Hand-over after the visit to the crane builder

They want a hoist pendant control station: a hand control that hangs beside the operator, with six push buttons in three pairs (up/down and two travel directions, one speed) and an emergency stop. Yearly volume is 30,000.

**Use**
- Held in one hand and worked by a gloved thumb. Button centres at least 25 mm apart.
- At most 520 mm long with its cable entry, 90 mm wide and 90 mm deep. At most 0.9 kg without cable.
- No control may need more than 30 N.
- A motion runs only while its button is held. The two motions of a pair must never be switched on together.
- The stop must never open its circuit without staying down. It is reset only by a deliberate act.
- 2 million presses a button, 200,000 for the stop.

**Connections**
- It switches 230 V AC contactor coils, 3 A AC-15, behind a 10 A fuse.
- The installer supplies the cable, 8 to 22 mm in diameter, and wires it on site from one side.
- A separate support wire, up to 4 mm thick, carries the weight.
- Operator openings follow IEC 60947-5-1, size 22. Some customers add one more such device later, so they want a closed place for it at the lower end.
- Operators and contacts must be replaceable singly.

**Abuse and weather**
- 200 N on the support point, 100 N on any button, 150 N and 2.2 N m on the stop.
- Outdoors, IP65, -25 to +40 °C, double insulated (class II).

**Our side**
We are plastics and rubber moulders with bench assembly. Our moulds cannot form threads finer than 0.75 mm pitch. Assembly is by hand, and nobody will adjust contacts afterwards.

## Design

**Seven controls for one hand**

The width decides the layout. One column of operators with 40 mm legend plates needs a well floor 42.5 mm wide, and the rim, grip and walls take another 35.5 mm. A second column would bring the housing to about 120 mm, against the 90 mm allowed. So I use one row of seven at 30 mm pitch, stop nearest the cable. That is 180 mm from first to last. With wiring room above, that asks for a housing 310 mm long and 78 mm wide. But it would leave only 30 mm between the closed place at the lower end and the plate that carries the contacts, and a head with its block like mine takes about 41 mm. So I make the lower end 15 mm longer, which gives 45 mm there and a housing of 325 mm.

Behind each button I want two contacts, one that closes (NO) and one that opens (NC). A common contact strip would save pieces, but one burnt contact would scrap it. I choose 13 separate blocks, 9.8 mm thick on a 10 mm pitch. Two blocks use 20 mm of each 30 mm, and the free 10 mm between buttons takes the screw bosses of an interlock.

**Hanging weight and wet joints**

Two shells could meet directly, but the cable entry would then be split along its length, and the round cable seal would have to close across that split. Instead I put a one-piece frame between the shells. It carries the cable collar, the eye and the closed port. The price is a second long gasket.

The frame is glass-filled nylon, because it takes the wire's pull. The eye has an 8 mm hole with 5 mm of material on each side, about 5.7 mm thick. At 200 N that gives 200 / (2 × 5 × 5.7) = 3.5 MPa. The shells are flame-retardant PP with 3 mm walls.

Each shell has a tongue that presses a 2 mm gasket down to 1.5 mm, a squeeze of 25%. The panel seals go from 1.6 to 1.2 mm, with the legend plate as a hard seat, so the nut's torque does not set the squeeze. The cable sleeve's flange goes from 3 to 2.3 mm. The sleeve is stepped inside, from 21.5 down to 7 mm, and the installer cuts it where it grips his cable. A bar clamps the cable behind it. The bar's nose suits thin cable, and it is turned over for thick.

For class II, no screw that can be touched may lead to the wiring. The cover screws run through plastic spigots on the frame, and the gland screws end in blind holes.

**A button and its contacts**

The stroke is 5 mm. The pusher's foot starts 0.6 mm above the plungers. The NC contact opens at 1.9 mm of button travel and the NO contact closes at 3.8 mm. The last 1.2 mm compresses the contact spring, which gives contact force and allows for wear without adjustment.

At the bottom the button spring gives 3.7 N, two return springs 2 × 3.5 N and the NO contact spring 1.6 N. That is 12.3 N, which leaves over 17 N for the rubber boot.

At 100 N the pusher's flange lands on the body's guide tube, about 62 mm² or 1.6 MPa, and the blocks feel nothing of it.

**Two thumbs on one pair**

Wiring each NO contact through its partner's NC contact is a good first barrier, but a welded contact at each of the two buttons defeats it. I add a mechanical one. It keeps two thumbs apart but cannot part welded contacts, so the manual must also ask for interlocked contactors in the hoist's panel. A sliding bar would need guides and a return spring. A rocker on a pin between the two feet needs neither.

Its pads lie 2.7 mm below both feet. If both buttons are pressed evenly they jam there, 1.1 mm before either NO contact closes, or 0.9 mm once the rocker's play on its pin is taken up. With one fully down, the other can sink only about 0.3 mm, or 0.7 mm with that play.

Both jammed at 100 N load the rocker's forks to about 59 MPa in bending, so the rocker is glass-filled nylon too. The 2.5 mm steel pin sees 200 / (2 × 4.9) = 20 MPa in shear and at most about 250 MPa in bending. The carrier plate under it, taken as a beam over the 90 mm between its screws, sees about 70 MPa at the top of its rim, so it is glass-filled nylon as well.

**Against a half-pushed stop**

The simple latch has pawls fixed to the knob's motion. Here the contact opens after 2.1 mm and the pawls catch after 3.7 mm, so a half-hearted push would open the circuit and let it close again. That fails the brief.

So the knob drives a separate latch carrier through 3 mm of lost motion. Two sprung pawls on ramps hold the carrier back while a trip spring is loaded from 6.3 to 7.4 N. At 4.3 mm of knob travel the pawls pass the crest. The carrier has then moved 1.3 mm and the contact is still closed. The trip spring throws it the rest of the way. If that spring breaks, the knob's full 7 mm still moves the carrier 4 mm through solid pieces, 0.3 mm more than the catch needs.

For the reset, a pull could happen by snagging. I take a 45° clockwise twist, and a wound spring turns the knob home.

A twist of 2.2 N m reaches the panel through a key about 12 mm from the axis: 183 N on 8.7 mm², or 21 MPa. In a 3 mm panel like the buttons' the key would bear on about 4 mm², or 46 MPa, which is more than PP stands. The panel is therefore 6 mm thick at the stop.

**What the tools ask for**

At 30,000 a year all our plastic pieces but the die-cut label are injection moulded. The shells pull straight, with drafted sides. The frame needs slides for collar, port, drain slots and eye, and has an H section in place of a solid bar. The operator threads are 22 mm with 1 mm pitch, coarse enough for our tools, formed by jaws outside and by an unscrewing core in the nuts.

Block cases open to one side, and their lids are heat-staked. Boots, sleeve and seals are pressed rubber. Brass terminals and bridges come from progressive dies, with riveted silver tips. Tapping screws, terminal screws, nylon washers and grooved pins are bought.

**On the bench**

1. Rivet the tips, fill the blocks and stake the lids.
2. Screw blocks and rockers to the carrier plate.
3. Build the heads. In the stop, the latch carrier goes in from below, and the trip spring and the knob with its other springs go in from above.
4. Fit legends, heads and nuts to the front shell.
5. Draw the sleeve through the frame from inside, then fit gland and clamp bar.
6. Screw in the carrier plate and fit the link wires.
7. Lay the gasket and screw on the front. Lay the second gasket, close the rear cover and stick on the rating label.

The terminals face the rear, so the installer removes only that cover.

**Against the brief**

- Size: met, 480 × 79 × 80 mm over sleeve, band and knob, against 520 × 90 × 90 mm.
- Mass: met, about 0.78 kg summed from the pieces, against 0.9 kg.
- Button centres: met, 30 mm against 25 mm.
- One hand and a gloved thumb: to be tried. The housing is 78 mm wide and about 65 mm deep, and the hand must shift along the 180 mm of controls.
- Button force: 12.3 N plus the boot; to be tested.
- Stop force: 9.2 N return spring, about 11 N pawls, 1 N twist spring, whose coil is squeezed too, and 1 N block make about 22 N plus seal friction. I estimate 24 N, and 29 N with spent grease; to be tested. Springs 10% too strong make that about 32 N, a miss, so the new springs asked for below must allow for it.
- Motion only while held: met by the button, which springs lift and nothing latches. A welded NO contact would still keep its motion on until the stop or the other button of its pair is pressed, so the switching test must rule out welding.
- One motion of a pair: met by travel, 2.7 against 3.8 mm. The rocker's play on its pin takes 0.2 mm of that 1.1 mm. How much more the rocker and the carrier plate give away with 100 N on both buttons is to be tested.
- No opening without latching: missed. A straight push meets it by travel, but a push on a knob held turned does not, because the pawls then pass beside their ramps and catches. The latch must be reworked to catch at any angle of the knob and to let a twist free it only once caught, which may take another piece; merely blocking a turned knob would disable the stop. The straight push relies on the pawls holding more than 7.4 N; I estimate 8.4 N at worst; to be tested. Springs 10% off, which is common, make that 7.6 N against 8.1 N, and the contact could open unlatched. So the pawl spring must be stronger and the knob's return spring softer, to stay within 30 N; both are to be sized together with the trip spring, which must still throw the carrier into its catch against the harder-pressed pawls. The model that follows has neither the new latch nor the new springs yet, and both must be in it before release.
- Deliberate reset: met, by the twist.
- Life: to be tested. The hardest-worked button spring, the block's return spring, sees about 860 MPa in 0.35 mm wire, its curvature included.
- Switching duty and heating at 10 A: to be tested.
- Cable range: met for 8 to 22 mm by the sleeve's 7 to 21.5 mm and the clamp's 23 mm bore; grip to be tested.
- Wiring from one side: met, from the rear.
- Support wire: met, 4 mm in an 8 mm hole.
- Size 22 openings and the closed place: met, 22.4 mm with the notch. Behind the closed place there are 45 mm up to the carrier plate, against about 41 mm for a head with its block like mine. A device longer than 45 mm will not fit.
- Single replacement: met, though changing a head or a block means taking off the front shell or the carrier plate.
- Abuse loads: met at the eye, the guide tube and the knob's landing, all under 4 MPa in nylon. The stop's key, at 21 MPa in PP, is to be tested at +40 °C; if the notch yields, the shell needs a stronger plastic. The twist also puts 31 MPa on the ribs that end the knob's turn. That, the rocker's 59 MPa and the carrier's 70 MPa must still be set against warm, damp nylon, with corners and weld lines counted; thicker sections follow if they fall short. At 150 N the knob lands on the stop body's rim at about 1.2 MPa.
- IP65, -25 °C impact and class II: to be tested. Ordinary PP turns brittle near 0 °C, so the shells need an impact-modified grade, stabilised against sunlight; the model doesn't specify one yet.
- Thread pitch: met, 1 mm against 0.75 mm.
- No adjustment: not shown. The contact springs' 1.2 mm, the interlock's 0.9 mm and the catch's 0.3 mm must cover the pieces' tolerances, which are to be added up before release.

The weak spots are my own trades. The stop depends on grease, with only about 1 N between the weakest pawl hold and the trip spring, which springs 10% off use up. The knob's skirt passes 0.6 mm from the next button's head. The seal at the cable depends on where the installer cuts the sleeve.

design.py (build123d, millimetres) builds the pieces and their assembly, and ends with product, the parts list, where each made piece names the folder of its shop programs. Its other words: bodies: what moves as one, the first standing still; joins: how the copies of a body hold; joints: a tree, each at 0 in the pose drawn; stops: copies that meet at the end of a range; followers: pushed along until they touch; springs: their two ends; order: each copy with the way it comes from, and how far; show: about six seconds of the product at work; stands: false if it is held, hung or bolted down; yearly: how many are made in a year; spec: the ratings, loads, sizes and flows of such a product; harnesses: wires and cables with their ends, holds and runs, cut to length. Part 1 of 2:

FILE: design.py
"""Hoist pendant station: three interlocked pairs of buttons and a trigger-action, twist-release emergency stop."""
from functools import cache
from math import asin, atan, cos, degrees, hypot, pi, radians, tan

from build123d import *


# Housing; heights count from the middle of the black band
LENGTH, WIDTH, BOW, CORNER = 325, 78, 5, 16
MIDDLE_X = 7.5  # the lower end is 15 mm longer, for one more device behind the port
FRONT, FRONT_EDGE, CROWN, CAMBER, REAR_EDGE = 33.5, 9, 150, 8000, 14
BAND, BAND_PROUD, SIDE_DRAFT = 5, 0.5, 2
REAR, WALL, BAND_INSET, DRAFT = 31, 3, 5, 0.6
GROOVE, TONGUE, GASKET = (1, 3.5), (1.5, 2.9), (1.4, 3)  # insets from the outline
WEB, SADDLE_GROOVE, SADDLE_PLAY, GASKET_H, SQUEEZE = 1.5, 1.6, 0.2, 2, 0.5
END_INSET, NUB_PITCH, NUBS, NUB_GRIP = 0.5, 30, 10, 0.1
WELL_X, WELL_Y, FLOOR, WELL_EDGE = 14.5, -3, 20.3, 3.5
WELL_FLOOR, WELL_MOUTH = (221, 42.5, 3, 3), (236, 49, 4, 7)  # length, width, bow, corner
LABEL_X, LABEL_L, LABEL_W, LABEL_T, LABEL_RECESS = -124, 19, 52, 0.2, 0.3
COVER_SCREWS = [(x, y) for x in (-120, 0, 135) for y in (-32, 32)]
SCREW_SEAT, RECESS_R = 22, 5.2
BOSS_R, SPACER_R, COVER_HOLE, COVER_PILOT, PILOT_DEPTH, WASHER_T = 4.6, 3.7, 4.5, 3.2, 21, 0.8
SPIGOT_R, SPIGOT_H, SPIGOT_PLAY = 3.3, 3, 0.4

# Cable entry and bottom port
COLLAR_END, COLLAR_R, LUG_END, LUG_Y, LUG_R, DRAIN_X = -181.5, 21, -177, 24, 6.5, -166.7
DRAIN = (3.4, 9)
GLAND_SCREW_X, GLAND_HOLE, GLAND_PILOT, GLAND_HEAD = -172, 3.9, 2.8, 7  # for the 3.5 screws
EYE_X, EYE_Z, EYE_R, EYE_T, EYE_HOLE = -172, 26.5, 9, 6, 8
SLEEVE_R, BEAD_X, BEAD_PITCH, BEAD_R, BEADS, CONE_R = 17.5, -248, 15, 1.5, 5, (15.5, 8.5)
SLEEVE_BORES, SLEEVE_MOUTH = (18.5, 14.5, 10.5, 7), (28.4, 25.4)  # cut where it grips a cable of 8 to 22 mm
SEAT_X, SLEEVE_FLANGE, FLANGE_SQUEEZE, GLAND_T = -146, 3, 0.7, 4
CLAMP_X, CLAMP_Y, CLAMP_R, CLAMP_W, SADDLE_H, BAR_H, BAR_NOSE = -134, 15.5, 11.5, 9, 20, 6, 6.5
TOOTH_W, TOOTH_H, TOOTH_PITCH = 1.4, 1.2, 6.4
GLAND_X = SEAT_X + SLEEVE_FLANGE - FLANGE_SQUEEZE
BEAD_Z = [SEAT_X - BEAD_X + BEAD_PITCH * i for i in range(BEADS)]
PORT_PROUD, PORT_W, PORT_H, PORT_SLOPE, PORT_RIM, PORT_RING, PORT_HOLES = 0.3, 45, 30, 4, 1.3, 14, (34, 20.5)
PORT_BACK, PORT_PANEL, PORT_DEPTH, KNOCK_OUT_T, PORT_NUT_ROOM = 162.5, 6, 5.5, 1.2, 29
PORT_RAMP, SKIN = (63, 35), 1.1  # width and slope of the gasket's way over the port, and the shell's wall before it
PORT_X = MIDDLE_X + LENGTH / 2 + PORT_PROUD

# Operators; their heights count from the top of the legend plates
PITCH, STOP_X = 30, -76
STATIONS = [STOP_X + PITCH * i for i in range(7)]
BUTTONS = STATIONS[1:]
HOLE_D, NOTCH_W, NOTCH_ACROSS, SHANK_R = 22.4, 3.2, 24.1, 11  # IEC 60947-5-1 size 22
LEGEND_L, LEGEND_W, LEGEND_T = PITCH - 0.2, 40, 1.2
STOP_PANEL, KEY_R, KEY_SHORT = 6, 12.7, 0.5
HEAD_Z, NUT_TOP, STOP_NUT_TOP = FLOOR + LEGEND_T, -LEGEND_T - WALL, -LEGEND_T - STOP_PANEL
SEAL_R, SEAL_LOBE_R, SEAL_LOBE_Y, SEAL_T, SEAL_ROOM = 12.5, 9, -5.4, 1.6, 0.9
NUT_R, NUT_H, NUT_RELIEF, NUT_RIBS, THREAD_PITCH, STROKE = 13, 6, 1.5, 12, 1, 5
BEZEL_R, BEZEL_H, BOOT_R, BOOT_TOP, BOOT_EDGE, CAP_R, CAP_TOP = 14.2, 3, 14.2, 8.5, 3.2, 9.5, 10
BOOT_T, BOOT_SQUEEZE, BOOT_HUB, RIM_R, RIM_BEAD, BEAD_UNDER, RIM_TOP = 0.8, 0.3, 3.2, 12.7, 13.3, 4, 4.8
STUD_R, STUD_ROOT, STUD_CATCH, STUD_END, STUD_SLOT, STUD_BARB, BARB = 2, 6.2, 1.5, 0, 1.8, 0.5, 0.7
BODY_END, SPRING_SEAT, GUIDE_R, BORE_R = -10.5, -9, 7, 9
FLANGE_Z, FLANGE_T, PUSHER_TOP, STEM_END, STEM, STEM_BORE, LEG_L = 5.5, 1.5, BOOT_TOP - BOOT_T, -13.5, (10, 8), (6.6, 5.4), 9

# Emergency stop
KNOB_R, SKIRT_R, SKIRT_Z, KNURL_Z, KNURL_H, FLUTES, KNOB_TOP, DOME, ARROW_R = 15.5, 15.2, 8, 22, 1.8, 60, 27.5, 1.6, 10
SHOULDER_R, SHOULDER_TOP = 13.8, 4.2
STOP_STROKE, LOST_MOTION, LATCH_TRAVEL, TWIST, FREE_PLAY = 7, 3, 3.7, 45, 0.2
CUP_R, CUP_BORE, CUP_FLOOR, CEILING, STOP_END, ARBOR_R, STEP_TOP = 12.8, 10.5, 3, 23.5, -17.5, 8.2, 6
POST_R, POST_BORE, POST_END, POST_TOP, RIB_R, RIB_W = 4.3, 3, -4.5, 25, 5.7, 2.5
LIP_Z, LIP_ROOT, LIP_BORE, LIP_R, LIP_T = (11.4, 15.3), 11.8, 11.5, 13.4, 1
LATCH_R, LATCH_FLAT, LATCH_FOOT, GUIDE_END = 7, 3.7, 2.5, -5.5
HOOK_X, HOOK_TIP, HOOK_W, HOOK_H = (4.8, 6.4, 6.8), 3.5, 3.2, 2
POCKET_R, LEDGE_R, LEDGE_W, RAMP = 8.8, 8, 4.8, 35
PAWL_Z, PAWL_W, PAWL_H, PAWL_SIDE, PAWL_HEEL, PAWL_SEAT, PAWL_NOSE_R, PAWL_LAND = -10.5, 5.2, 3, 83, 1.1, 3.5, 6, 1.6
COIL_R, COIL_WIRE, COIL_TURNS, COIL_PITCH, COIL_PRELOAD = 9.4, 1.1, 4.25, 4.1, 70
TANGS, TANG_BEND, TANG_ANGLE, TANG_SLOT = (8, 2), 1.5, 24, 30
CUP_TOP, LATCH_END = CEILING - STOP_STROKE, STEM_END + FREE_PLAY
LEDGE_Z = PAWL_Z + PAWL_H / 2 - LATCH_TRAVEL
CREST_Z = PAWL_Z + PAWL_H / 2 - PAWL_LAND - FREE_PLAY - (POCKET_R - LEDGE_R) / tan(radians(RAMP))

# Carrier and interlocks
CARRIER_L, CARRIER_W, CARRIER_T, CARRIER_RIM, EAR_Y = 210, 50, 2.5, 6, 30
CARRIER_SCREWS = [(x, y) for x in STATIONS[::3] for y in (-EAR_Y, EAR_Y)]
SHELL_SCREWS = [(x, y) for x in (-60, 60) for y in (-EAR_Y, EAR_Y)]
SMALL_HOLE, SMALL_PILOT, SMALL_BOSS, SMALL_DEPTH, SMALL_GRIP, EAR_BOSS_H = 3.2, 2.4, 6.2, 8.3, 1.8, 11  # for the 2.9 screws
ROCKERS = [x + PITCH / 2 for x in BUTTONS[::2]]
ROCKER_Z, ROCKER_T, ROCKER_ARM, PAD_R, FORK_X, HUB_R, SWING = 5.3, 10, 11.2, 2, 5.5, 2.8, 13
HOLDER_T, HOLDER_W, HOLDER_SCREWS, CHEEK_T, ROCKER_PIN_D, ROCKER_PIN_L, PIN_GRIP = SMALL_GRIP, 7, (-11, 11), 2.5, 2.5, 16, 0.08

# Contact blocks; their heights count from the underside of the carrier
BLOCK_PITCH, BLOCK_T, BLOCK_L, BLOCK_H, ROOM, CHAMBER = 10, 9.8, 39, 24.4, 7.4, (-1.5, -17)
NO_X = [x + BLOCK_PITCH / 2 for x in BUTTONS]
NC_X = [x - BLOCK_PITCH / 2 for x in BUTTONS] + [STOP_X]
BLOCKS = NO_X + NC_X
PEG_R, PEGS, TAB_T, TAB_W, TAB_Z, STAKE_H, STAKE_LAP, SCREW_ROOM = 1.5, [(-6.7, -20.7), (6.7, -20.7)], 1.1, 6, -11.2, 1, 0.8, 5
PLUNGER_T, PLUNGER_W, NOSE_W, NOSE_GAP, WINDOW, SPRING_FLOOR, GUIDE_RIB = 7, 5, 3, 0.6, (-3, -11), -23, 1.4
STRIP, STRIP_W, STRIP_Y, LEG_Y, SCREW_Y, LAND_Z, ARM_Z = 1, 7.2, (3.9, 18.5), 9.5, 14.8, -16.4, -3.1
BRIDGE_L, BRIDGE_W, PIP_D, PIP_H = 16.2, 4, 2.4, 0.5
TAP_D, TAP_PITCH, TAP_SCREW_L, COLLAR_H, WIRE_GAP, WIRE_X = 3.5, 0.6, 6, 1, 1.1, 2.3
TIP_Y, TIP_D, TIP_H, TIP_EDGE, TIP_SHANK, TAIL_D, TAIL_H = 6, 2.8, 0.6, 0.2, 1.3, 2, 0.4
PLUNGER_END = CHAMBER[1] + STROKE
NO_BRIDGE_Z, NC_BRIDGE_Z = WINDOW[1], ARM_Z - 2 * TIP_H  # the faces that carry the tips

# Coil springs: wire, outside diameter, active coils, free length, fitted length
SPRINGS = {
    "Button spring": (0.9, 17, 4, 19, FLANGE_Z - SPRING_SEAT),
    "Stop spring": (0.9, 14, 5, 29, CEILING - STEP_TOP),
    "Trip spring": (0.5, 5, 20, 51, POST_TOP - POST_END + LOST_MOTION),
    "Pawl spring": (0.35, 2.6, 8, 8.8, 2 * PAWL_SEAT),
    "Return spring": (0.35, 4, 10, 18, PLUNGER_END - SPRING_FLOOR),
    "NO spring": (0.3, 3.6, 6, 10, WINDOW[0] - NO_BRIDGE_Z - STRIP),
    "NC spring": (0.3, 3.6, 6, 10, NC_BRIDGE_Z - STRIP - WINDOW[1]),  # the NO spring again, fitted shorter
}

CUT, KEEP = Mode.SUBTRACT, Mode.INTERSECT
UP, DOWN = (Align.CENTER, Align.CENTER, Align.MIN), (Align.CENTER, Align.CENTER, Align.MAX)
SIDES = (Rot(Z=0), Rot(Z=180))
LABEL_AT = Pos(Z=FRONT - CAMBER) * Rot(Y=degrees(asin(LABEL_X / CAMBER))) * Pos(Z=CAMBER - LABEL_RECESS)


def turned(*profile):
    """A solid of revolution about z from (radius, height) corners."""
    with BuildPart() as part:
        with BuildSketch(Plane.XZ):
            Polygon(*profile, align=None)
        revolve()
    return part.part


def span(u0, u1, v0, v1):
    """A rectangle between its edges."""
    return Pos((u0 + u1) / 2, (v0 + v1) / 2) * Face.make_rect(abs(u1 - u0), abs(v1 - v0))


# ---- Housing

def bowed(length, width, bow, corner, inset):
    """A rounded rectangle whose ends bow outward."""
    x, y = length / 2 - bow, width / 2
    with BuildSketch() as sketch:
        with BuildLine():
            ThreePointArc((x, -y), (length / 2, 0), (x, y))
            Line((x, y), (-x, y))
            ThreePointArc((-x, y), (-length / 2, 0), (-x, -y))
            Line((-x, -y), (x, -y))
        make_face()
        fillet(sketch.vertices(), corner)
        if inset:
            offset(amount=-inset)
    return sketch.sketch


def plan(inset, shorter=0):
    return Pos(X=MIDDLE_X) * bowed(LENGTH - 2 * shorter, WIDTH, BOW, CORNER, inset)


def device_hole():  # IEC 60947-5-1 size 22 with its notch
    with BuildSketch() as sketch:
        Circle(HOLE_D / 2)
        add(span(-NOTCH_W / 2, NOTCH_W / 2, HOLE_D / 2 - NOTCH_ACROSS, 0))
    return sketch.sketch


def collar_outline(grow=0):
    with BuildSketch() as sketch:
        Circle(COLLAR_R + grow)
        SlotCenterToCenter(2 * LUG_Y, 2 * (LUG_R + grow))
    return sketch.sketch


def port_outline(grow=0, width=PORT_W, slope=PORT_SLOPE):
    y, z = width / 2 + grow / cos(radians(slope)), PORT_H / 2 + grow
    top = y - z * tan(radians(slope))
    with BuildSketch() as sketch:
        Polygon((y, 0), (top, z), (-top, z), (-y, 0), (-top, -z), (top, -z), align=None)
        fillet([v for v in sketch.vertices() if abs(v.Y) > 1], max(2.5 + grow, 0.8))
    return sketch.sketch


def port_ramps(grow, inset):  # they lead the gasket over the port at a slope that the tongue presses without wiping
    with BuildPart() as part:
        extrude(Plane.YZ.offset(PORT_BACK - 2 * WALL) * port_outline(grow, *PORT_RAMP), PORT_H)
        extrude(plan(inset), PORT_H, both=True, taper=DRAFT, mode=KEEP)
    return part.part


def saddle(half, grow):
    """The joint between frame and shells: flat along the band, rising over collar and port."""
    with BuildPart() as part:
        Box(2 * LENGTH, 2 * WIDTH, 2 * half)
        extrude(Plane.YZ.offset(SEAT_X + WALL) * collar_outline(grow), -WIDTH)
        extrude(Plane.YZ.offset(PORT_BACK - WALL) * port_outline(grow), WIDTH)
        add(port_ramps(grow, SKIN))
    return part.part


def seal_track(insets, lift, taper=DRAFT):
    """A wall round the outline that starts `lift` above the floor of the gasket groove."""
    with BuildPart() as part:
        extrude(plan(insets[0], END_INSET), COLLAR_R + SQUEEZE, taper=-taper)
        extrude(plan(insets[1], END_INSET), COLLAR_R + SQUEEZE, taper=taper, mode=CUT)
        add(saddle(WEB + lift, lift - SADDLE_GROOVE), mode=CUT)
    return part.part


def hull(height, edge, inset=0, crowned=False):
    with BuildPart() as part:
        extrude(Pos(Z=BAND) * plan(inset), height if crowned else height - BAND - inset, taper=SIDE_DRAFT)
        if crowned:
            with BuildSketch(Plane.YZ) as section:
                with Locations((0, height - CROWN)):
                    Circle(CROWN - inset)
                Rectangle(2 * WIDTH, 3 * height, mode=KEEP)
            axis = Axis((0, 0, height - CAMBER), (0, 1, 0))
            revolve(section.sketch.rotate(axis, -3), axis, 6, mode=KEEP)
        fillet(part.faces().sort_by(Axis.Z)[-1].edges(), edge - inset)
    return part.part


def well(grow):
    with BuildPart() as part:
        loft([Pos(WELL_X, WELL_Y, FLOOR - grow) * bowed(*WELL_FLOOR, -0.8 * grow),
              Pos(WELL_X, WELL_Y, FRONT + 1) * bowed(*WELL_MOUTH, -grow)], ruled=True)
        fillet(part.faces().sort_by(Axis.Z)[0].edges(), 1 + grow)
    return part.part


def screw_posts(radius, z, places=COVER_SCREWS):  # bosses, each tied to the side wall
    with BuildPart() as part:
        for x, y in places:
            with BuildSketch(Pos(x, y, z) * SIDES[y < 0]):
                Circle(radius)
                Rectangle(1.1 * radius, 2 * BOSS_R, align=(Align.CENTER, Align.MIN))
            extrude(amount=FRONT, taper=-DRAFT)
    return part.part


def spigot_sockets():  # the frame's spigots reach in here and keep the cover screws 4 mm of creepage from the wires
    with BuildPart() as part:
        with Locations([(x, y, BAND) for x, y in COVER_SCREWS]):
            Cone(SPIGOT_R + SPIGOT_PLAY, SPIGOT_R + SPIGOT_PLAY - 0.05, SPIGOT_H, align=UP)
    return part.part


def crown_patch(length, width, thickness):
    with BuildPart() as part:
        with BuildSketch(Plane.YZ):
            with Locations((0, -CROWN)):
                Circle(CROWN + thickness)
                Circle(CROWN, mode=CUT)
            Rectangle(width, width, mode=KEEP)
        extrude(amount=length / 2, both=True)
    return part.part


def make_front_shell():
    with BuildPart() as room:
        add(hull(FRONT, FRONT_EDGE, WALL, crowned=True))
        add(well(WALL), mode=CUT)
        add(screw_posts(BOSS_R, BAND), mode=CUT)
        add(screw_posts(SMALL_BOSS / 2, BAND, SHELL_SCREWS), mode=CUT)
        with Locations((STOP_X, 0, FLOOR)):  # a deep notch takes the twist of the stop
            Cone(BEZEL_R + 0.8, BEZEL_R + 1, STOP_PANEL, align=DOWN, mode=CUT)
    with BuildPart() as shell:
        add(hull(FRONT, FRONT_EDGE, crowned=True))
        add(well(0), mode=CUT)
        fillet(next(f for f in shell.faces() if f.inner_wires()).inner_wires()[0].edges(), WELL_EDGE)
        add(room.part, mode=CUT)
        add(saddle(BAND, SADDLE_PLAY), mode=CUT)
        add(seal_track(TONGUE, GASKET_H - SQUEEZE))
        add(LABEL_AT * crown_patch(LABEL_L + 1, LABEL_W + 1, 1), mode=CUT)
        for x in STATIONS:
            extrude(Pos(x, 0, FLOOR - STOP_PANEL) * device_hole(), STOP_PANEL, taper=-DRAFT, mode=CUT)
        add(spigot_sockets(), mode=CUT)
        with Locations([(x, y, BAND) for x, y in COVER_SCREWS]):
            Cone(COVER_PILOT / 2, COVER_PILOT / 2 - 0.2, PILOT_DEPTH, align=UP, mode=CUT)
        with Locations([(x, y, BAND) for x, y in SHELL_SCREWS]):
            Cone(SMALL_PILOT / 2 + 0.05, SMALL_PILOT / 2 - 0.15, PILOT_DEPTH, align=UP, mode=CUT)
    return shell.part


def make_rear_cover():
    with BuildPart() as room:
        add(hull(REAR, REAR_EDGE, WALL))
        add(screw_posts(BOSS_R, BAND), mode=CUT)
        add(screw_posts(RECESS_R + 1.8, SCREW_SEAT - WALL), mode=CUT)
    with BuildPart() as cover:
        add(hull(REAR, REAR_EDGE))
        add(room.part, mode=CUT)
        add(saddle(BAND, SADDLE_PLAY), mode=CUT)
        add(seal_track(TONGUE, GASKET_H - SQUEEZE))
        add(spigot_sockets(), mode=CUT)
        with Locations([(x, y, SCREW_SEAT) for x, y in COVER_SCREWS]):
            Cone(RECESS_R, RECESS_R + 0.2, REAR - SCREW_SEAT, align=UP, mode=CUT)
            Cone(COVER_HOLE / 2 + 0.2, COVER_HOLE / 2, SCREW_SEAT - BAND, align=DOWN, mode=CUT)
    return cover.part


def collar_bores():  # for the sleeve and the gland screws
    length = SEAT_X - COLLAR_END + 10
    with BuildPart() as bores:
        with Locations(Plane.YZ.offset(SEAT_X)):
            Cone(SLEEVE_R + 0.5, SLEEVE_R + 0.05, length, align=DOWN)
            with GridLocations(2 * LUG_Y, 0, 2, 1):
                Cone(GLAND_HOLE / 2 + 0.5, GLAND_HOLE / 2, length, align=DOWN)
        with Locations(Plane.YZ.offset(GLAND_SCREW_X)):
            with GridLocations(2 * LUG_Y, 0, 2, 1):
                Cone(GLAND_HEAD / 2 + 0.2, GLAND_HEAD / 2, GLAND_SCREW_X - COLLAR_END + 10, align=DOWN)
    return bores.part


def drain(side):  # lets the rain out of a gland screw's bore
    with BuildPart() as slot:
        with BuildSketch(Plane((DRAIN_X, side * (LUG_Y - GLAND_HOLE), 0), (1, 0, 0), (0, side, 0))):
            Rectangle(*DRAIN)
        extrude(amount=2 * LUG_R, taper=-DRAFT)
    return slot.part


def port_pockets(rim, ring):
    with BuildSketch() as sketch:
        add(port_outline(-rim))
        Circle(ring, mode=CUT)
        with GridLocations(PORT_HOLES[0] + 4, PORT_HOLES[1] + 4, 2, 2):
            RectangleRounded(10, 10, 3, mode=CUT)  # corner bosses
    return sketch.sketch


def make_frame():
    """The black band, in one piece with the collar, the eye and the bottom port."""
    port = Plane((PORT_X, 0, 0), (0, 1, 0), (-1, 0, 0))
    with BuildPart() as ends:
        extrude(Plane.YZ.offset(SEAT_X) * collar_outline(), LUG_END - SEAT_X)
        extrude(span(LUG_END, 0, -WIDTH, WIDTH), FRONT, taper=1, mode=KEEP)
        with Locations(Plane.YZ.offset(COLLAR_END)):
            Cylinder(COLLAR_R, SEAT_X - COLLAR_END, align=UP)
        extrude(Plane.YZ.offset(PORT_BACK) * port_outline(), PORT_X - PORT_BACK)
        split(bisect_by=Plane.XY)
        extrude(span(SEAT_X, PORT_BACK, -WIDTH, WIDTH), FRONT, taper=-DRAFT, mode=CUT)
    with BuildPart() as eye:
        with BuildSketch(Plane.XZ):
            with Locations((EYE_X, EYE_Z)):
                Circle(EYE_R)
                Trapezoid(2 * EYE_R + 0.6, EYE_Z - SLEEVE_R - 1, 90 - SIDE_DRAFT, align=(Align.CENTER, Align.MAX))
                Circle(EYE_HOLE / 2, mode=CUT)
        extrude(amount=EYE_T, both=True)
        with BuildSketch(Pos(EYE_X, 0, SLEEVE_R)):
            Rectangle(3 * EYE_R, EYE_T)
        extrude(amount=3 * EYE_R, taper=1, mode=KEEP)
    with BuildPart() as frame:
        add(port_ramps(0, SKIN + END_INSET))
        split(bisect_by=Plane.XY)
        extrude(plan(-BAND_PROUD), BAND, taper=1)
        extrude(plan(BAND_INSET, END_INSET), PORT_H, taper=-1, mode=CUT)
        split(bisect_by=port)
        add(ends.part)
        extrude(span(0, PORT_X - PORT_PANEL, -PORT_NUT_ROOM / 2, PORT_NUT_ROOM / 2), PORT_H, taper=-DRAFT, mode=CUT)  # seat for a ring nut
        with Locations(COVER_SCREWS):  # spacers between the shells' bosses
            Cone(SPACER_R, SPACER_R - 0.1, BAND, align=UP)
            Cone(SPIGOT_R + 0.05, SPIGOT_R - 0.05, BAND + SPIGOT_H, align=UP)
            Cone(COVER_HOLE / 2, COVER_HOLE / 2 + 0.1, BAND + SPIGOT_H, align=UP, mode=CUT)
        add(seal_track(GROOVE, 0), mode=CUT)
        mirror(about=Plane.XY)
        add(eye.part)
        for x, y in CARRIER_SCREWS + SHELL_SCREWS:  # webs to the bosses for carrier and front shell
            extrude(Pos(x) * SIDES[y < 0] * span(-1.8, 1.8, EAR_Y, WIDTH / 2 - BAND_INSET + 0.7), BAND - 0.5, taper=1)
        with Locations(CARRIER_SCREWS):
            Cone(SMALL_BOSS / 2 + 0.1, SMALL_BOSS / 2 - 0.05, EAR_BOSS_H, align=UP)
            Cone(SMALL_PILOT / 2 - 0.05, SMALL_PILOT / 2 + 0.08, EAR_BOSS_H, align=UP, mode=CUT)
        with Locations(SHELL_SCREWS):
            Cone(SMALL_BOSS / 2 + 0.1, SMALL_BOSS / 2, BAND, align=UP)
            Cone(SMALL_HOLE / 2, SMALL_HOLE / 2 + 0.1, BAND, align=UP, mode=CUT)
        add(collar_bores(), mode=CUT)
        add([drain(1), drain(-1)], mode=CUT)
        with BuildPart(mode=CUT):
            extrude(port * port_pockets(PORT_RIM, PORT_RING), PORT_DEPTH)
            extrude(plan(0), PORT_H, both=True, mode=CUT)
        with BuildSketch(port):
            add(port_pockets(2 * PORT_RIM, PORT_RING + 0.2))
            Rectangle(PORT_RING * 4 / 3, PORT_H, mode=CUT)
        extrude(amount=PORT_PANEL - KNOCK_OUT_T, taper=DRAFT, mode=CUT)
        floor = Plane.YZ.offset(PORT_X - PORT_DEPTH)  # knock-out for a 22 mm device, with a break groove round it
        extrude(floor * Rot(Z=90) * device_hole(), PORT_DEPTH, taper=-DRAFT, mode=CUT)
        with Locations(floor):
            Cone(HOLE_D / 2 - 0.3, HOLE_D / 2 - 1, KNOCK_OUT_T + PORT_DEPTH - PORT_PANEL, align=UP)
        with Locations(port):
            Cylinder(PORT_RING - PORT_RIM, 0.4, align=UP, mode=CUT)
            with GridLocations(*PORT_HOLES, 2, 2):
                Cylinder(1.8, 1.8, align=UP, mode=CUT)
                Cone(1.5, 1.4, PORT_DEPTH, align=UP, mode=CUT)
    return frame.part


def make_gasket():  # soft, 40 Shore A; its nubs keep it in the groove while the station is open
    with BuildPart() as gasket:
        add(seal_track(GASKET, 0, taper=0))
        add(saddle(WEB + GASKET_H, GASKET_H - SADDLE_GROOVE), mode=KEEP)
        with BuildSketch(Plane.XY.offset(WEB)):
            with GridLocations(NUB_PITCH, WIDTH - sum(GROOVE), NUBS, 2):
                Circle((GROOVE[1] - GROOVE[0]) / 2 + NUB_GRIP)
        extrude(amount=GASKET_H - SQUEEZE)
    return gasket.part


def make_label():
    return crown_patch(LABEL_L, LABEL_W, LABEL_T)


# ---- Cable entry

def sleeve_bore():  # stepped at each bead and shut at the tip
    steps = [p for d, z in zip(SLEEVE_BORES, BEAD_Z) for p in ((d / 2 + 1.5, z + 2), (d / 2, z + BEAD_PITCH))]
    return turned((0, -SLEEVE_FLANGE), (SLEEVE_MOUTH[0] / 2, -SLEEVE_FLANGE), (SLEEVE_MOUTH[1] / 2, BEAD_Z[0]), *steps, (0, BEAD_Z[-1]))


def make_sleeve():
    """Along z, from the face of its flange to the tip."""
    tip = BEAD_Z[-1] + BEAD_R
    with BuildPart() as sleeve:
        with BuildSketch():
            add(collar_outline(-FLANGE_SQUEEZE))
            with GridLocations(2 * LUG_Y, 0, 2, 1):
                Circle(SPACER_R + 0.1, mode=CUT)
        extrude(amount=-SLEEVE_FLANGE)
        with BuildSketch(Plane.XZ):
            Polygon((0, 0), (SLEEVE_R, 0), (SLEEVE_R, SEAT_X - COLLAR_END), (CONE_R[0], BEAD_Z[0]),
                    (CONE_R[1], BEAD_Z[-1]), (CONE_R[1], tip), (0, tip), align=None)
            with Locations([(CONE_R[0] + (CONE_R[1] - CONE_R[0]) * i / (BEADS - 1), z) for i, z in enumerate(BEAD_Z)]):
                Circle(BEAD_R)
        revolve()
        add(sleeve_bore(), mode=CUT)
    return sleeve.part


def gland_bore():
    return turned((0, -CLAMP_W), (CLAMP_R + 0.3, -CLAMP_W), (CLAMP_R, 2 * CLAMP_W), (0, 2 * CLAMP_W)).rotate(Axis.Y, 90)


def gland_pilots():  # blind, so that no metal and no water passes into the wiring room
    with BuildPart() as pilots:
        with Locations(Plane.YZ.offset(SEAT_X - GLAND_X)):
            with GridLocations(2 * LUG_Y, 0, 2, 1):
                Cone(GLAND_PILOT / 2 + 0.1, GLAND_PILOT / 2 - 0.05, CLAMP_X - SEAT_X + 2, align=UP)
    return pilots.part


def make_gland():  # presses the sleeve's flange on the frame and carries the cable saddle
    reach, spigot = CLAMP_X - GLAND_X, SLEEVE_MOUTH[0] / 2 - 0.1
    with BuildPart() as gland:
        extrude(Plane.YZ * collar_outline(), GLAND_T)
        extrude(span(-GLAND_T, GLAND_T, -WIDTH, WIDTH), FRONT, both=True, taper=DRAFT, mode=KEEP)
        with BuildPart():
            with Locations(Plane.YZ):
                Cylinder(CLAMP_R + 2.5, reach + CLAMP_W, align=UP)
            extrude(span(1, reach + CLAMP_W / 2, -WIDTH, WIDTH), FRONT, taper=DRAFT, mode=KEEP)
        with BuildPart():  # screw bosses, which also limit the squeeze
            with Locations(Plane.YZ.offset(SEAT_X - GLAND_X)):
                with GridLocations(2 * LUG_Y, 0, 2, 1):
                    Cylinder(SPACER_R, 2 * CLAMP_W, align=UP)
            extrude(span(-GLAND_T, reach + CLAMP_W / 2, -WIDTH, WIDTH), FRONT, both=True, taper=DRAFT, mode=KEEP)
        with Locations((reach, -CLAMP_Y), (reach, CLAMP_Y)):
            Cone(3.8, 3.6, SADDLE_H, align=UP)
            Cone(1.55, 1.35, SADDLE_H, align=UP, mode=CUT)
        with Locations(Plane.YZ):
            Cone(spigot - 0.4, spigot, 8, align=DOWN)
        add(gland_bore(), mode=CUT)
        with Locations((reach, 0, CLAMP_R - TOOTH_H)):  # the bar kinks the cable between two teeth
            with GridLocations(TOOTH_PITCH, 0, 2, 1):
                Box(TOOTH_W, CLAMP_R, 2 * TOOTH_H, align=UP)
        add(gland_pilots(), mode=CUT)
    return gland.part


def make_clamp_bar():  # its nose grips cable of 8 to 15 mm, and it is turned over for thicker
    with BuildPart() as bar:
        with BuildSketch(Plane.YZ):
            with Locations((0, -BAR_H)):
                Circle(BAR_H + BAR_NOSE)
            add(span(-CLAMP_Y, CLAMP_Y, -BAR_H, 0))
        extrude(amount=CLAMP_W / 2, both=True)
        with BuildSketch(Plane.XY.offset(-BAR_H)):
            Rectangle(4, WIDTH)
        extrude(amount=2 * BAR_H, taper=1, mode=KEEP)
        with BuildSketch(Plane.XY.offset(-BAR_H)):
            SlotCenterToCenter(2 * CLAMP_Y, CLAMP_W, rotation=90)
        extrude(amount=2.5)
        with GridLocations(0, 2 * CLAMP_Y, 1, 2):
            Cone(4, 3.8, BAR_H, align=DOWN)
            Cone(1.9, 2, BAR_H, align=DOWN, mode=CUT)
    return bar.part


# ---- Direction buttons

def seal_outline(grow=0):  # its lobe goes round the panel's notch
    with BuildSketch() as sketch:
        Circle(SEAL_R + grow)
        with Locations((0, SEAL_LOBE_Y)):
            Circle(SEAL_LOBE_R + grow)
    return sketch.sketch


def make_legend():  # the bezel's hard seat; three nibs centre it on the panel seal
    with BuildPart() as legend:
        with BuildSketch():
            with Locations((0, WELL_Y)):
                RectangleRounded(LEGEND_L, LEGEND_W, LEGEND_T / 2)
            add(seal_outline(SEAL_ROOM), mode=CUT)
            with PolarLocations(SEAL_R + SEAL_ROOM, 3, 90):
                Circle(SEAL_ROOM - 0.05)
        extrude(amount=LEGEND_T)
    return legend.part


def make_panel_seal():  # lies in the legend's hole, squeezed by a quarter between bezel and panel
    with BuildPart() as seal:
        extrude(seal_outline(), -SEAL_T)
        Hole(SHANK_R)
        add(locating_key(NUT_TOP), mode=CUT)
    return seal.part


def make_ring_nut():  # its relief passes over the head's key
    with BuildPart() as nut:
        Cylinder(BEZEL_R, 2 * NUT_RELIEF, align=DOWN)
        Cone(NUT_R, NUT_R + 0.1, NUT_H, align=DOWN)
        with PolarLocations(NUT_R, NUT_RIBS):
            Cone(1, 1.1, NUT_H, align=DOWN)
        CounterBoreHole(SHANK_R, KEY_R + 0.25, NUT_RELIEF)
    return nut.part


def locating_key(nut_top):  # stands in the panel's notch
    with BuildPart() as key:
        extrude(span(0.15 - NOTCH_W / 2, NOTCH_W / 2 - 0.15, -KEY_R, 1 - SHANK_R), nut_top + KEY_SHORT)
    return key.part


def make_button_body():
    stop = FLANGE_Z - STROKE
    with BuildPart() as body:
        add(turned((0, BODY_END), (SHANK_R, BODY_END), (SHANK_R, 0), (BEZEL_R, 0), (BEZEL_R, BEZEL_H), (0, BEZEL_H)))
        add(turned((0, BEZEL_H), (RIM_R, BEZEL_H), (RIM_R, BEAD_UNDER), (RIM_BEAD, BEAD_UNDER),
                   (RIM_BEAD, RIM_TOP - 0.5), (RIM_R, RIM_TOP), (0, RIM_TOP)))  # bead for the boot
        add(turned((0, stop), (GUIDE_R - 0.1, stop), (GUIDE_R + 0.1, SPRING_SEAT), (BORE_R - 0.1, SPRING_SEAT), (BORE_R + 0.1, stop + 1),
                   (RIM_R - 2, stop + 1.2), (RIM_R - 0.8, RIM_TOP), (0, RIM_TOP)), mode=CUT)  # spring pocket
        with BuildSketch(Plane.XY.offset(BODY_END)):
            RectangleRounded(STEM[0] + 0.3, STEM[1] + 0.3, 1.6)
        extrude(amount=stop - BODY_END, taper=-DRAFT, mode=CUT)
        add(locating_key(NUT_TOP))
    return body.part


def make_pusher():  # a hollow stem whose two barbed legs snap through the button body
    foot = Plane.XY.offset(STEM_END)
    with BuildPart() as pusher:
        with BuildSketch(foot):
            RectangleRounded(STEM[0] - 0.2, STEM[1] - 0.2, 1.4)
        extrude(amount=FLANGE_Z - STEM_END, taper=-DRAFT)
        with BuildSketch(Plane.YZ):
            with Locations((0, BODY_END)):
                Trapezoid(STEM[1] + 2 * BARB, 2.5, 68, rotation=180, align=(Align.CENTER, Align.MIN))
        extrude(amount=1.4, both=True)
        with BuildSketch(foot):
            with GridLocations(4.2, 0, 2, 1):
                Rectangle(1.2, 2 * STEM[1])
        extrude(amount=LEG_L, taper=DRAFT, mode=CUT)
        with BuildSketch(foot):
            Rectangle(*STEM_BORE)
        extrude(amount=STUD_CATCH - STEM_END, taper=DRAFT, mode=CUT)
        with Locations((0, 0, FLANGE_Z)):
            Cylinder(BORE_R - 0.3, FLANGE_T, align=UP)
            Cylinder(BOOT_HUB + 1, PUSHER_TOP - FLANGE_Z, align=UP)
        with Locations((0, 0, PUSHER_TOP)):
            CounterBoreHole(STUD_R + 0.1, BOOT_HUB, PUSHER_TOP - STUD_ROOT)
    return pusher.part


def make_boot():  # its lip is squeezed under the body's bead, its hub between stud and pusher
    """Free from hub to skirt, it rolls into a fold of about 2 mm radius that stays clear of the body's rim."""
    inside, lip, knee = BOOT_R - BOOT_T, BEAD_UNDER + BOOT_SQUEEZE, BOOT_TOP - BOOT_EDGE
    neck, bore, hub_end = RIM_R - BOOT_SQUEEZE, STUD_R - BOOT_SQUEEZE, STUD_ROOT + 0.5
    with BuildPart() as boot:
        with BuildSketch(Plane.XZ):
            with BuildLine():
                skirt = Polyline((inside, knee), (inside, lip), (neck, lip), (neck, BEZEL_H), (BOOT_R, BEZEL_H), (BOOT_R, knee))
                top = Polyline((BOOT_R - BOOT_EDGE, BOOT_TOP), (bore + 1, BOOT_TOP), (bore, PUSHER_TOP), (bore, hub_end),
                               (BOOT_HUB, hub_end), (BOOT_HUB, PUSHER_TOP), (inside - PUSHER_TOP + knee, PUSHER_TOP))
                RadiusArc(skirt @ 1, top @ 0, -BOOT_EDGE)
                RadiusArc(top @ 1, skirt @ 0, PUSHER_TOP - knee)
            make_face()
        revolve()
    return boot.part


def make_cap():
    with BuildPart() as cap:
        add(turned((0, STUD_CATCH), (STUD_R + STUD_BARB, STUD_CATCH), (STUD_R - 0.2, STUD_END), (0, STUD_END)))  # barbs
        Box(CAP_R, 1.5 * STUD_R, CAP_R, mode=KEEP)
        with Locations((0, 0, BOOT_TOP)):
            Cylinder(STUD_R, BOOT_TOP - STUD_CATCH, align=DOWN)  # stud, split below the boot's hub
            Cylinder(CAP_R, CAP_TOP - BOOT_TOP, align=UP)
        fillet(cap.edges().group_by(SortBy.LENGTH)[-1].sort_by(Axis.Z)[0], BOOT_T)  # the boot bends round this edge
        fillet(cap.edges().sort_by(Axis.Z)[-1], 0.4)
        with BuildSketch(Plane.XY.offset(STUD_END)):
            Rectangle(STUD_SLOT, CAP_R)
        extrude(amount=STUD_ROOT - STUD_END, taper=1, mode=CUT)
    return cap.part


# ---- Emergency stop with trigger action, IEC 60947-5-5
# Two pawls rest on the ramps of two ledges and hold the latch carrier back, while the knob takes up 3 mm of lost motion
# and loads the trip spring. At 4.3 mm the knob has pushed them over the crest; the contact is still 0.8 mm from opening.
# From there the trip spring alone throws the carrier down, opens the contact and sets the pawls under the ledges.
# The full 7 mm do the same through solid pieces, should that spring break or the contact stick.
# A twist takes the pawls beside the ledges, where they can rise. Pawls, post and lip seal are greased.
# The body's bore keeps the pawls in over the whole stroke, also while the head is out of the station.

@cache
def coil_path():
    """An open coil with an axial tang at each end."""
    rise, slope = COIL_TURNS * COIL_PITCH, atan(COIL_PITCH / (2 * pi * COIL_R))
    with BuildLine() as path:
        coil = Helix(COIL_PITCH, rise, COIL_R, center=(0, 0, (CUP_FLOOR + CEILING - rise) / 2))
        for end, way, z in ((0, -1, CUP_FLOOR - TANGS[0]), (1, 1, CEILING + TANGS[1])):
            knee = coil @ end + (coil % end + (0, 0, 1)) * way * TANG_BEND * tan(pi / 4 - slope / 2)
            TangentArc(coil @ end, knee, tangent=(coil % end) * way)
            Line(knee, (knee.X, knee.Y, z))
    return path.wire().rotate(Axis.Z, TANG_ANGLE)


def tang_tip(end):
    return tuple(coil_path().vertices().sort_by(Axis.Z)[end])


def make_twist_spring():  # turns the knob home
    """It is set on the knob's arbor; its long tang finds the body's slot first, and the knob is turned until its ribs drop in."""
    with BuildPart() as spring:
        with BuildSketch(Plane(tang_tip(0))):
            Circle(COIL_WIRE / 2)
        sweep(path=coil_path())
    return spring.part


def ledge_ring():  # a ramp above and a square catch below
    wall = POCKET_R + 0.5
    return turned((LEDGE_R, LEDGE_Z), (wall, LEDGE_Z), (wall, CREST_Z + (wall - LEDGE_R) / tan(radians(RAMP))), (LEDGE_R, CREST_Z))


def ramp_shafts():  # the mould reaches the ramps through these
    with BuildPart() as shafts:
        add(turned((LATCH_R + 0.15, CREST_Z), (POCKET_R + 0.1, CREST_Z), (POCKET_R + 0.3, STEP_TOP), (LATCH_R - 0.05, STEP_TOP)))
        with BuildSketch(Plane.XY.offset(CREST_Z)):
            Rectangle(LEDGE_W + FREE_PLAY, 3 * POCKET_R)
        extrude(amount=STEP_TOP - CREST_Z, taper=-DRAFT, mode=KEEP)
        add(ledge_ring(), mode=CUT)
    return shafts.part


def make_stop_body():
    with BuildPart() as body:
        add(turned((0, 0), (LATCH_R + 0.15, 0), (LATCH_R + 0.22, GUIDE_END), (POCKET_R, GUIDE_END - 1.5), (POCKET_R + 0.1, STOP_END),
                   (SHANK_R, STOP_END), (SHANK_R, 0), (BEZEL_R, 0), (SHOULDER_R, BEZEL_H), (CUP_R, SHOULDER_TOP), (CUP_R, CUP_TOP - 0.5),
                   (CUP_R - 0.4, CUP_TOP), (CUP_BORE + 0.15, CUP_TOP), (CUP_BORE, CUP_FLOOR), (ARBOR_R + 0.1, CUP_FLOOR), (ARBOR_R, STEP_TOP), (0, STEP_TOP)))
        with BuildSketch(Plane.XY.offset(LIP_Z[0])):  # seal groove
            Circle(BEZEL_R)
            Circle(LIP_ROOT, mode=CUT)
        extrude(amount=LIP_Z[1] - LIP_Z[0], mode=CUT)
        with BuildSketch():  # guides the knob's post, and ends its twist at the ribs
            for angle in (0, -TWIST / 2, -TWIST):
                Rectangle(RIB_W + FREE_PLAY, 3 * RIB_R, rotation=angle)
            Circle(RIB_R + 0.25, mode=KEEP)
            Circle(POST_R + 0.25)
        extrude(amount=STEP_TOP, taper=-DRAFT, mode=CUT)
        with BuildPart():
            add(ledge_ring())
            Box(LEDGE_W, WIDTH, WIDTH, mode=KEEP)
        add(ramp_shafts(), mode=CUT)
        x, y, z = tang_tip(0)
        with BuildSketch(Plane.XY.offset(z)):  # slot for the twist spring's long tang
            SlotArc(Edge.make_circle(hypot(x, y), start_angle=0, end_angle=TANG_SLOT), COIL_WIRE + 0.1, rotation=degrees(atan(y / x)))
        extrude(amount=TANGS[0], taper=-DRAFT, mode=CUT)
        add(locating_key(STOP_NUT_TOP))
    return body.part


def make_lip_seal():  # its thin lip wipes the knob's bore so lightly that the springs bring the knob home
    edge, top = LIP_Z[0] + FREE_PLAY, LIP_Z[1]
    knee = top - 1.4
    return turned((LIP_BORE, top), (LIP_BORE, knee), (LIP_R - LIP_T, edge), (LIP_R, edge), (LIP_R, edge + 0.3),
                  (LIP_BORE + LIP_T, knee), (LIP_BORE + LIP_T, top))


def post_bore():  # guides the trip spring
    return turned((0, POST_END), (POST_BORE, POST_END), (POST_BORE - 0.12, STEP_TOP), (POST_BORE - 0.3, POST_TOP), (0, POST_TOP))


def hook_windows():  # their length beyond the hooks is the lost motion and a little play
    return extrude(Plane.YZ * span(-HOOK_W / 2 - 0.15, HOOK_W / 2 + 0.15, -HOOK_H, LOST_MOTION + FREE_PLAY), WIDTH, both=True, mode=Mode.PRIVATE)


def make_stop_knob():
    shoulder = KNOB_TOP - DOME
    with BuildSketch() as arrow:
        SlotArc(Edge.make_circle(ARROW_R, start_angle=0, end_angle=60), 1.2)
        Polygon((ARROW_R - 1.6, 0), (ARROW_R - 0.8, -4), (ARROW_R + 1.6, 0), align=None)
    with BuildPart() as knob:
        with BuildSketch(Plane.XZ) as section:
            with BuildLine():
                Polyline((0, KNOB_TOP), (0, CEILING), (CUP_R + 0.15, CEILING), (CUP_R + 0.3, SHOULDER_TOP + STOP_STROKE),
                         (SHOULDER_R + 0.2, BEZEL_H + STOP_STROKE + 0.1), (BEZEL_R + 0.05, SKIRT_Z), (SKIRT_R - 0.2, SKIRT_Z),
                         (SKIRT_R, KNURL_Z), (KNOB_R - 0.05, KNURL_Z), (KNOB_R, shoulder))
                TangentArc((0, KNOB_TOP), (KNOB_R, shoulder), tangent=(1, 0))
            make_face()
            fillet(section.vertices().group_by(Axis.X)[-1].sort_by(Axis.Y)[-1], 2)
        revolve()
        inside, end = SPRINGS["Stop spring"][1] / 2 + 0.15, STEP_TOP + STOP_STROKE + 0.3
        add(turned((inside, CEILING), (inside + 0.15, end), (ARBOR_R, end), (ARBOR_R + 0.15, CEILING)))  # arbor between the two springs
        with BuildSketch():  # ribs
            Rectangle(RIB_W, 3 * RIB_R)
            Circle(RIB_R, mode=KEEP)
        extrude(amount=CEILING, taper=-DRAFT)
        with Locations((0, 0, POST_END)):  # post
            Cone(POST_R, POST_R + 0.3, CEILING - POST_END, align=UP)
        add([post_bore(), hook_windows()], mode=CUT)
        with Locations(tang_tip(-1)):
            Cone(COIL_WIRE / 2 + 0.15, COIL_WIRE / 2 + 0.1, TANGS[1], align=DOWN, mode=CUT)
        with Locations((0, 0, KNURL_Z)):
            with PolarLocations(KNOB_R + 0.3, FLUTES, 180 / FLUTES):
                Cone(0.6, 0.55, KNURL_H, align=UP, mode=CUT)
        with BuildSketch(Plane.XY.offset(shoulder + 0.4)):
            with PolarLocations(0, 3, 45):
                add(arrow.sketch)
        extrude(amount=DOME, mode=CUT)
    return knob.part


def pawl_section(play=0):  # wider above, so that a pawl goes in one way up only
    with BuildSketch(Plane.XZ) as sketch:
        Trapezoid(PAWL_W + play, PAWL_H + play, PAWL_SIDE, rotation=180)
    return sketch.sketch


def latch_socket():
    return turned((0, POST_END - LOST_MOTION), (POST_R + 0.2, POST_END - LOST_MOTION), (POST_R + 0.3, 0), (0, 0))


def make_latch_carrier():  # slides on the knob's post, holds the pawls and pushes the contact block
    (inner, outer, back), foot, rib, slot = HOOK_X, LATCH_END + LATCH_FOOT, RIB_W / 2 + 0.35, -LOST_MOTION - 0.3
    with BuildPart() as carrier:
        with BuildSketch(Plane.XZ):
            Polygon((0, LATCH_END), (back, LATCH_END), (back, foot), (LATCH_FLAT, foot), (LATCH_FLAT, POST_END - LOST_MOTION - 1),
                    (HOOK_TIP - 0.3, 0), (rib, 0), (rib, slot), (0, slot), align=None)
            mirror(about=Plane.YZ)
        extrude(amount=POCKET_R, both=True, taper=DRAFT)
        Cylinder(LATCH_R, WIDTH, mode=KEEP)
        add(latch_socket(), mode=CUT)
        extrude(Pos(Z=PAWL_Z) * pawl_section(0.15), POCKET_R, both=True, taper=-DRAFT, mode=CUT)
        with BuildSketch(Plane.XZ):  # hooks: they snap in with the knob pressed, and the body's bore then keeps them shut
            Polygon((inner, foot - 1), (outer, foot - 1), (outer, -HOOK_H - 1), (back, -HOOK_H), (back, 0), (POST_R + 0.2, 0),
                    (HOOK_TIP, 0.4 - HOOK_H), (HOOK_TIP, -HOOK_H), (inner, -HOOK_H), align=None)
            mirror(about=Plane.YZ)
        extrude(amount=HOOK_W / 2, both=True)
    return carrier.part


def make_pawl():  # its heel forks round the spring and gives it a long guide
    half, slot = PAWL_H / 2, SPRINGS["Pawl spring"][1] / 2 + 0.1
    with BuildPart() as pawl:
        with Locations((0, POCKET_R - PAWL_NOSE_R)):
            add(turned((0, -half), (PAWL_NOSE_R - (PAWL_H - PAWL_LAND) * tan(radians(RAMP)), -half),
                       (PAWL_NOSE_R, half - PAWL_LAND), (PAWL_NOSE_R, half), (0, half)))
        extrude(Pos(Y=PAWL_HEEL) * pawl_section(), POCKET_R, dir=(0, 1, 0), mode=KEEP)
        extrude(span(-slot, slot, 0, PAWL_SEAT), PAWL_H, both=True, mode=CUT)
    return pawl.part


# ---- Carrier and interlocks

def make_carrier():
    middle = Pos(STATIONS[3], 0)
    with BuildPart() as carrier:
        with BuildSketch():
            with Locations(middle):
                RectangleRounded(CARRIER_L, CARRIER_W, 4)
            with Locations([(x, 0) for x in STATIONS[::3]]):
                SlotOverall(WIDTH - 2 * BAND_INSET - 1, 2 * SMALL_BOSS, rotation=90)
            with Locations(CARRIER_SCREWS):
                Circle(SMALL_HOLE / 2, mode=CUT)
            with Locations([(x, 0) for x in BLOCKS]):
                Rectangle(PLUNGER_T + 0.8, NOSE_W + 0.8, mode=CUT)
        extrude(amount=-CARRIER_T)
        with Locations([(x, y) for x in BLOCKS for y in (-SCREW_Y, SCREW_Y)]):
            CounterBoreHole(SMALL_HOLE / 2, SMALL_BOSS / 2, CARRIER_T - SMALL_GRIP)
        for inset, taper, mode in ((0.5, 1, Mode.ADD), (2.3, -1, CUT)):  # stiffening rim
            with BuildSketch(middle):
                RectangleRounded(CARRIER_L - 2 * inset, CARRIER_W - 2 * inset, 4 - inset)
            extrude(amount=CARRIER_RIM, taper=taper, mode=mode)
        with Locations((STOP_X, -LATCH_R + 2), (STOP_X, LATCH_R - 2)):  # the latch carrier lands here, and spares the block its blow
            Cone(1.7, 1.6, HEAD_Z + LATCH_END - STROKE, align=UP)
        with Locations([(x, y) for x in ROCKERS for y in HOLDER_SCREWS]):
            Cone(SMALL_BOSS / 2 - 0.1, SMALL_BOSS / 2, SMALL_DEPTH, align=DOWN)
            Hole(SMALL_PILOT / 2)
    return carrier.part


def make_rocker_holder():
    with BuildPart() as holder:
        with BuildSketch():
            SlotCenterToCenter(2 * HOLDER_SCREWS[1], HOLDER_W, rotation=90)
        extrude(amount=HOLDER_T)
        with Locations([(0, y) for y in HOLDER_SCREWS]):
            Hole(SMALL_HOLE / 2)
        with BuildSketch():
            with GridLocations(0, ROCKER_T + CHEEK_T + 0.3, 1, 2):
                Rectangle(HOLDER_W - 1, CHEEK_T)
        extrude(amount=ROCKER_Z + HUB_R, taper=DRAFT)
        with Locations((0, 0, ROCKER_Z)):
            Cylinder((ROCKER_PIN_D - PIN_GRIP) / 2, 2 * ROCKER_PIN_L, rotation=(90, 0, 0), mode=CUT)
    return holder.part


def make_rocker():  # either pusher tips it, and its other fork rises under the flat foot of the second
    belly = -PAD_R - 0.3
    with BuildPart() as rocker:
        with BuildSketch(Plane.XZ):
            with Locations((ROCKER_ARM, -PAD_R)):
                Circle(PAD_R)
            add(span(0, ROCKER_ARM + 1.4, belly, HUB_R), mode=KEEP)
            Polygon((0, belly), (ROCKER_ARM, belly), (ROCKER_ARM, -0.35), (ROCKER_ARM - PAD_R, -0.35), (0, HUB_R - 0.2), align=None)
            mirror(about=Plane.YZ)
            Circle(HUB_R)
            Circle((ROCKER_PIN_D + 0.35) / 2, mode=CUT)  # runs clear of the pin's ridges
        extrude(amount=ROCKER_T, both=True)
        with BuildSketch(Plane.XY.offset(-PAD_R)):
            Rectangle(PITCH, ROCKER_T)
            for side in SIDES:  # the plungers' noses stand in the forks
                add(side * span(FORK_X, PITCH, -NOSE_W / 2 - 0.45, NOSE_W / 2 + 0.45), mode=CUT)
        extrude(amount=2 * HUB_R, both=True, taper=DRAFT, mode=KEEP)
    return rocker.part


# ---- Contact blocks

def lid_studs(grow):  # two pegs and two tabs, beside the ends of the terminals, where the screws' torque bears on the lid
    with BuildSketch() as sketch:
        with Locations(PEGS):
            Circle(PEG_R + grow)
        with Locations((0, TAB_Z)):
            with GridLocations(BLOCK_L - TAB_T, 0, 2, 1):
                Rectangle(TAB_T + 2 * grow, TAB_W + 2 * min(grow, FREE_PLAY))
    return sketch.sketch


def stake_heads(play=0):
    return extrude(Plane.YZ.offset(-BLOCK_T / 2) * lid_studs(STAKE_LAP + play), STAKE_H)


def shoulder_cores():
    with BuildPart() as cores:
        with BuildSketch(Plane.YZ.offset(-BLOCK_T / 2)):
            with Locations((-SCREW_Y, -SMALL_DEPTH / 2), (SCREW_Y, -SMALL_DEPTH / 2)):
                RectangleRounded(6, 5.5, 1.5)
        extrude(amount=2.2, taper=1)
    return cores.part

def make_block_case():  # open toward +x, with seats for either kind of terminal
    end, chamber, mouth = BLOCK_L / 2, BRIDGE_L / 2 + 0.3, Plane((ROOM / 2, 0, 0), (0, -1, 0), (-1, 0, 0))
    leg, spring = (LEG_Y - 0.1, LEG_Y + STRIP + 0.1), SPRINGS["Return spring"][1] / 2 + 0.2
    pockets = [  # y from and to (mirrored), z from and to, depth
        (-chamber, chamber, *CHAMBER, ROOM - GUIDE_RIB),  # bridge
        (-PLUNGER_W / 2 - 0.25, PLUNGER_W / 2 + 0.25, *CHAMBER, ROOM),  # plunger
        (-NOSE_W / 2 - 0.25, NOSE_W / 2 + 0.25, 1, WINDOW[0], ROOM),  # its nose
        (-spring, spring, LAND_Z, SPRING_FLOOR - 0.05, ROOM - GUIDE_RIB),  # return spring
        (STRIP_Y[0] - 0.1, chamber, *CHAMBER, ROOM),  # fixed tip
        (TIP_Y, leg[1], ARM_Z + STRIP + 0.1, ARM_Z - STRIP, ROOM),  # NC arm
        (*leg, ARM_Z, LAND_Z, ROOM),  # NC leg
        (leg[0], SCREW_Y, LAND_Z + 2 * STRIP + 0.2, LAND_Z, ROOM),  # NC knee
        (TIP_Y, STRIP_Y[1] + 0.1, LAND_Z + STRIP + 0.1, LAND_Z - 0.1, ROOM),  # screw land
        (SCREW_Y - SCREW_ROOM / 2, SCREW_Y + SCREW_ROOM / 2, LAND_Z + TAP_SCREW_L + 0.6, LAND_Z, ROOM - 1),  # screw tip
        (SCREW_Y - ROOM / 2, end + 1, LAND_Z + 0.2, -BLOCK_H - 1, ROOM),  # screw head and wire
        (end - TAB_T, end + 1, CHAMBER[0], TAB_Z + TAB_W / 2 + 1.4, ROOM),  # thins the wall at the pilot hole
    ]
    with BuildPart() as case:
        back = Plane.YZ.offset(-BLOCK_T / 2)
        extrude(back * span(-end, end, 0, -BLOCK_H), (BLOCK_T + ROOM) / 2)
        draft(case.faces().filter_by(Axis.Y) + [case.faces().sort_by(Axis.Z)[0]], back, DRAFT)
        for y0, y1, z0, z1, depth in pockets:
            for a, b in {(y0, y1), (-y1, -y0)}:
                extrude(mouth * span(a, b, z0, z1), depth, taper=DRAFT, mode=CUT)
        extrude(mouth * lid_studs(0.12), BLOCK_T - STAKE_H, taper=DRAFT, mode=CUT)
        add([stake_heads(0.1), shoulder_cores()], mode=CUT)
        with GridLocations(0, 2 * SCREW_Y, 1, 2):
            Hole(SMALL_PILOT / 2, SMALL_DEPTH)
    return case.part


def moulded_lid(proud):
    """The lid before it is staked, its studs standing so far out of their holes."""
    inner = Plane((ROOM / 2, 0, 0), (0, -1, 0), (-1, 0, 0))
    with BuildPart() as lid:
        extrude(inner * span(-BLOCK_L / 2, BLOCK_L / 2, 0, -BLOCK_H), (ROOM - BLOCK_T) / 2)
        extrude(inner * lid_studs(0), (BLOCK_T + ROOM) / 2 - STAKE_H + proud, taper=DRAFT)
        with Locations(inner * Pos(0, PEGS[0][1])):
            Box(1.2, 4, GUIDE_RIB, align=UP)  # keeps the return spring central
    return lid.part


def make_block_lid():  # heat-staked flush with the back of the case
    with BuildPart() as lid:
        add([moulded_lid(0), stake_heads()])
    return lid.part


def plunger(pip_z):
    with BuildPart() as part:
        with Locations((0, 0, CHAMBER[0])):
            Box(PLUNGER_T, PLUNGER_W, CHAMBER[0] - PLUNGER_END, align=DOWN)
            Box(PLUNGER_T, NOSE_W, HEAD_Z + STEM_END + CARRIER_T - NOSE_GAP - CHAMBER[0], align=UP)
        with Locations((0, 0, WINDOW[0])):
            Box(BRIDGE_W + 2 * FREE_PLAY, PLUNGER_W, WINDOW[0] - WINDOW[1], align=DOWN, mode=CUT)
        with Locations((0, 0, pip_z), (0, 0, PLUNGER_END - PIP_H)):
            Cylinder(PIP_D / 2, 2 * PIP_H)  # spring seats
    return part.part
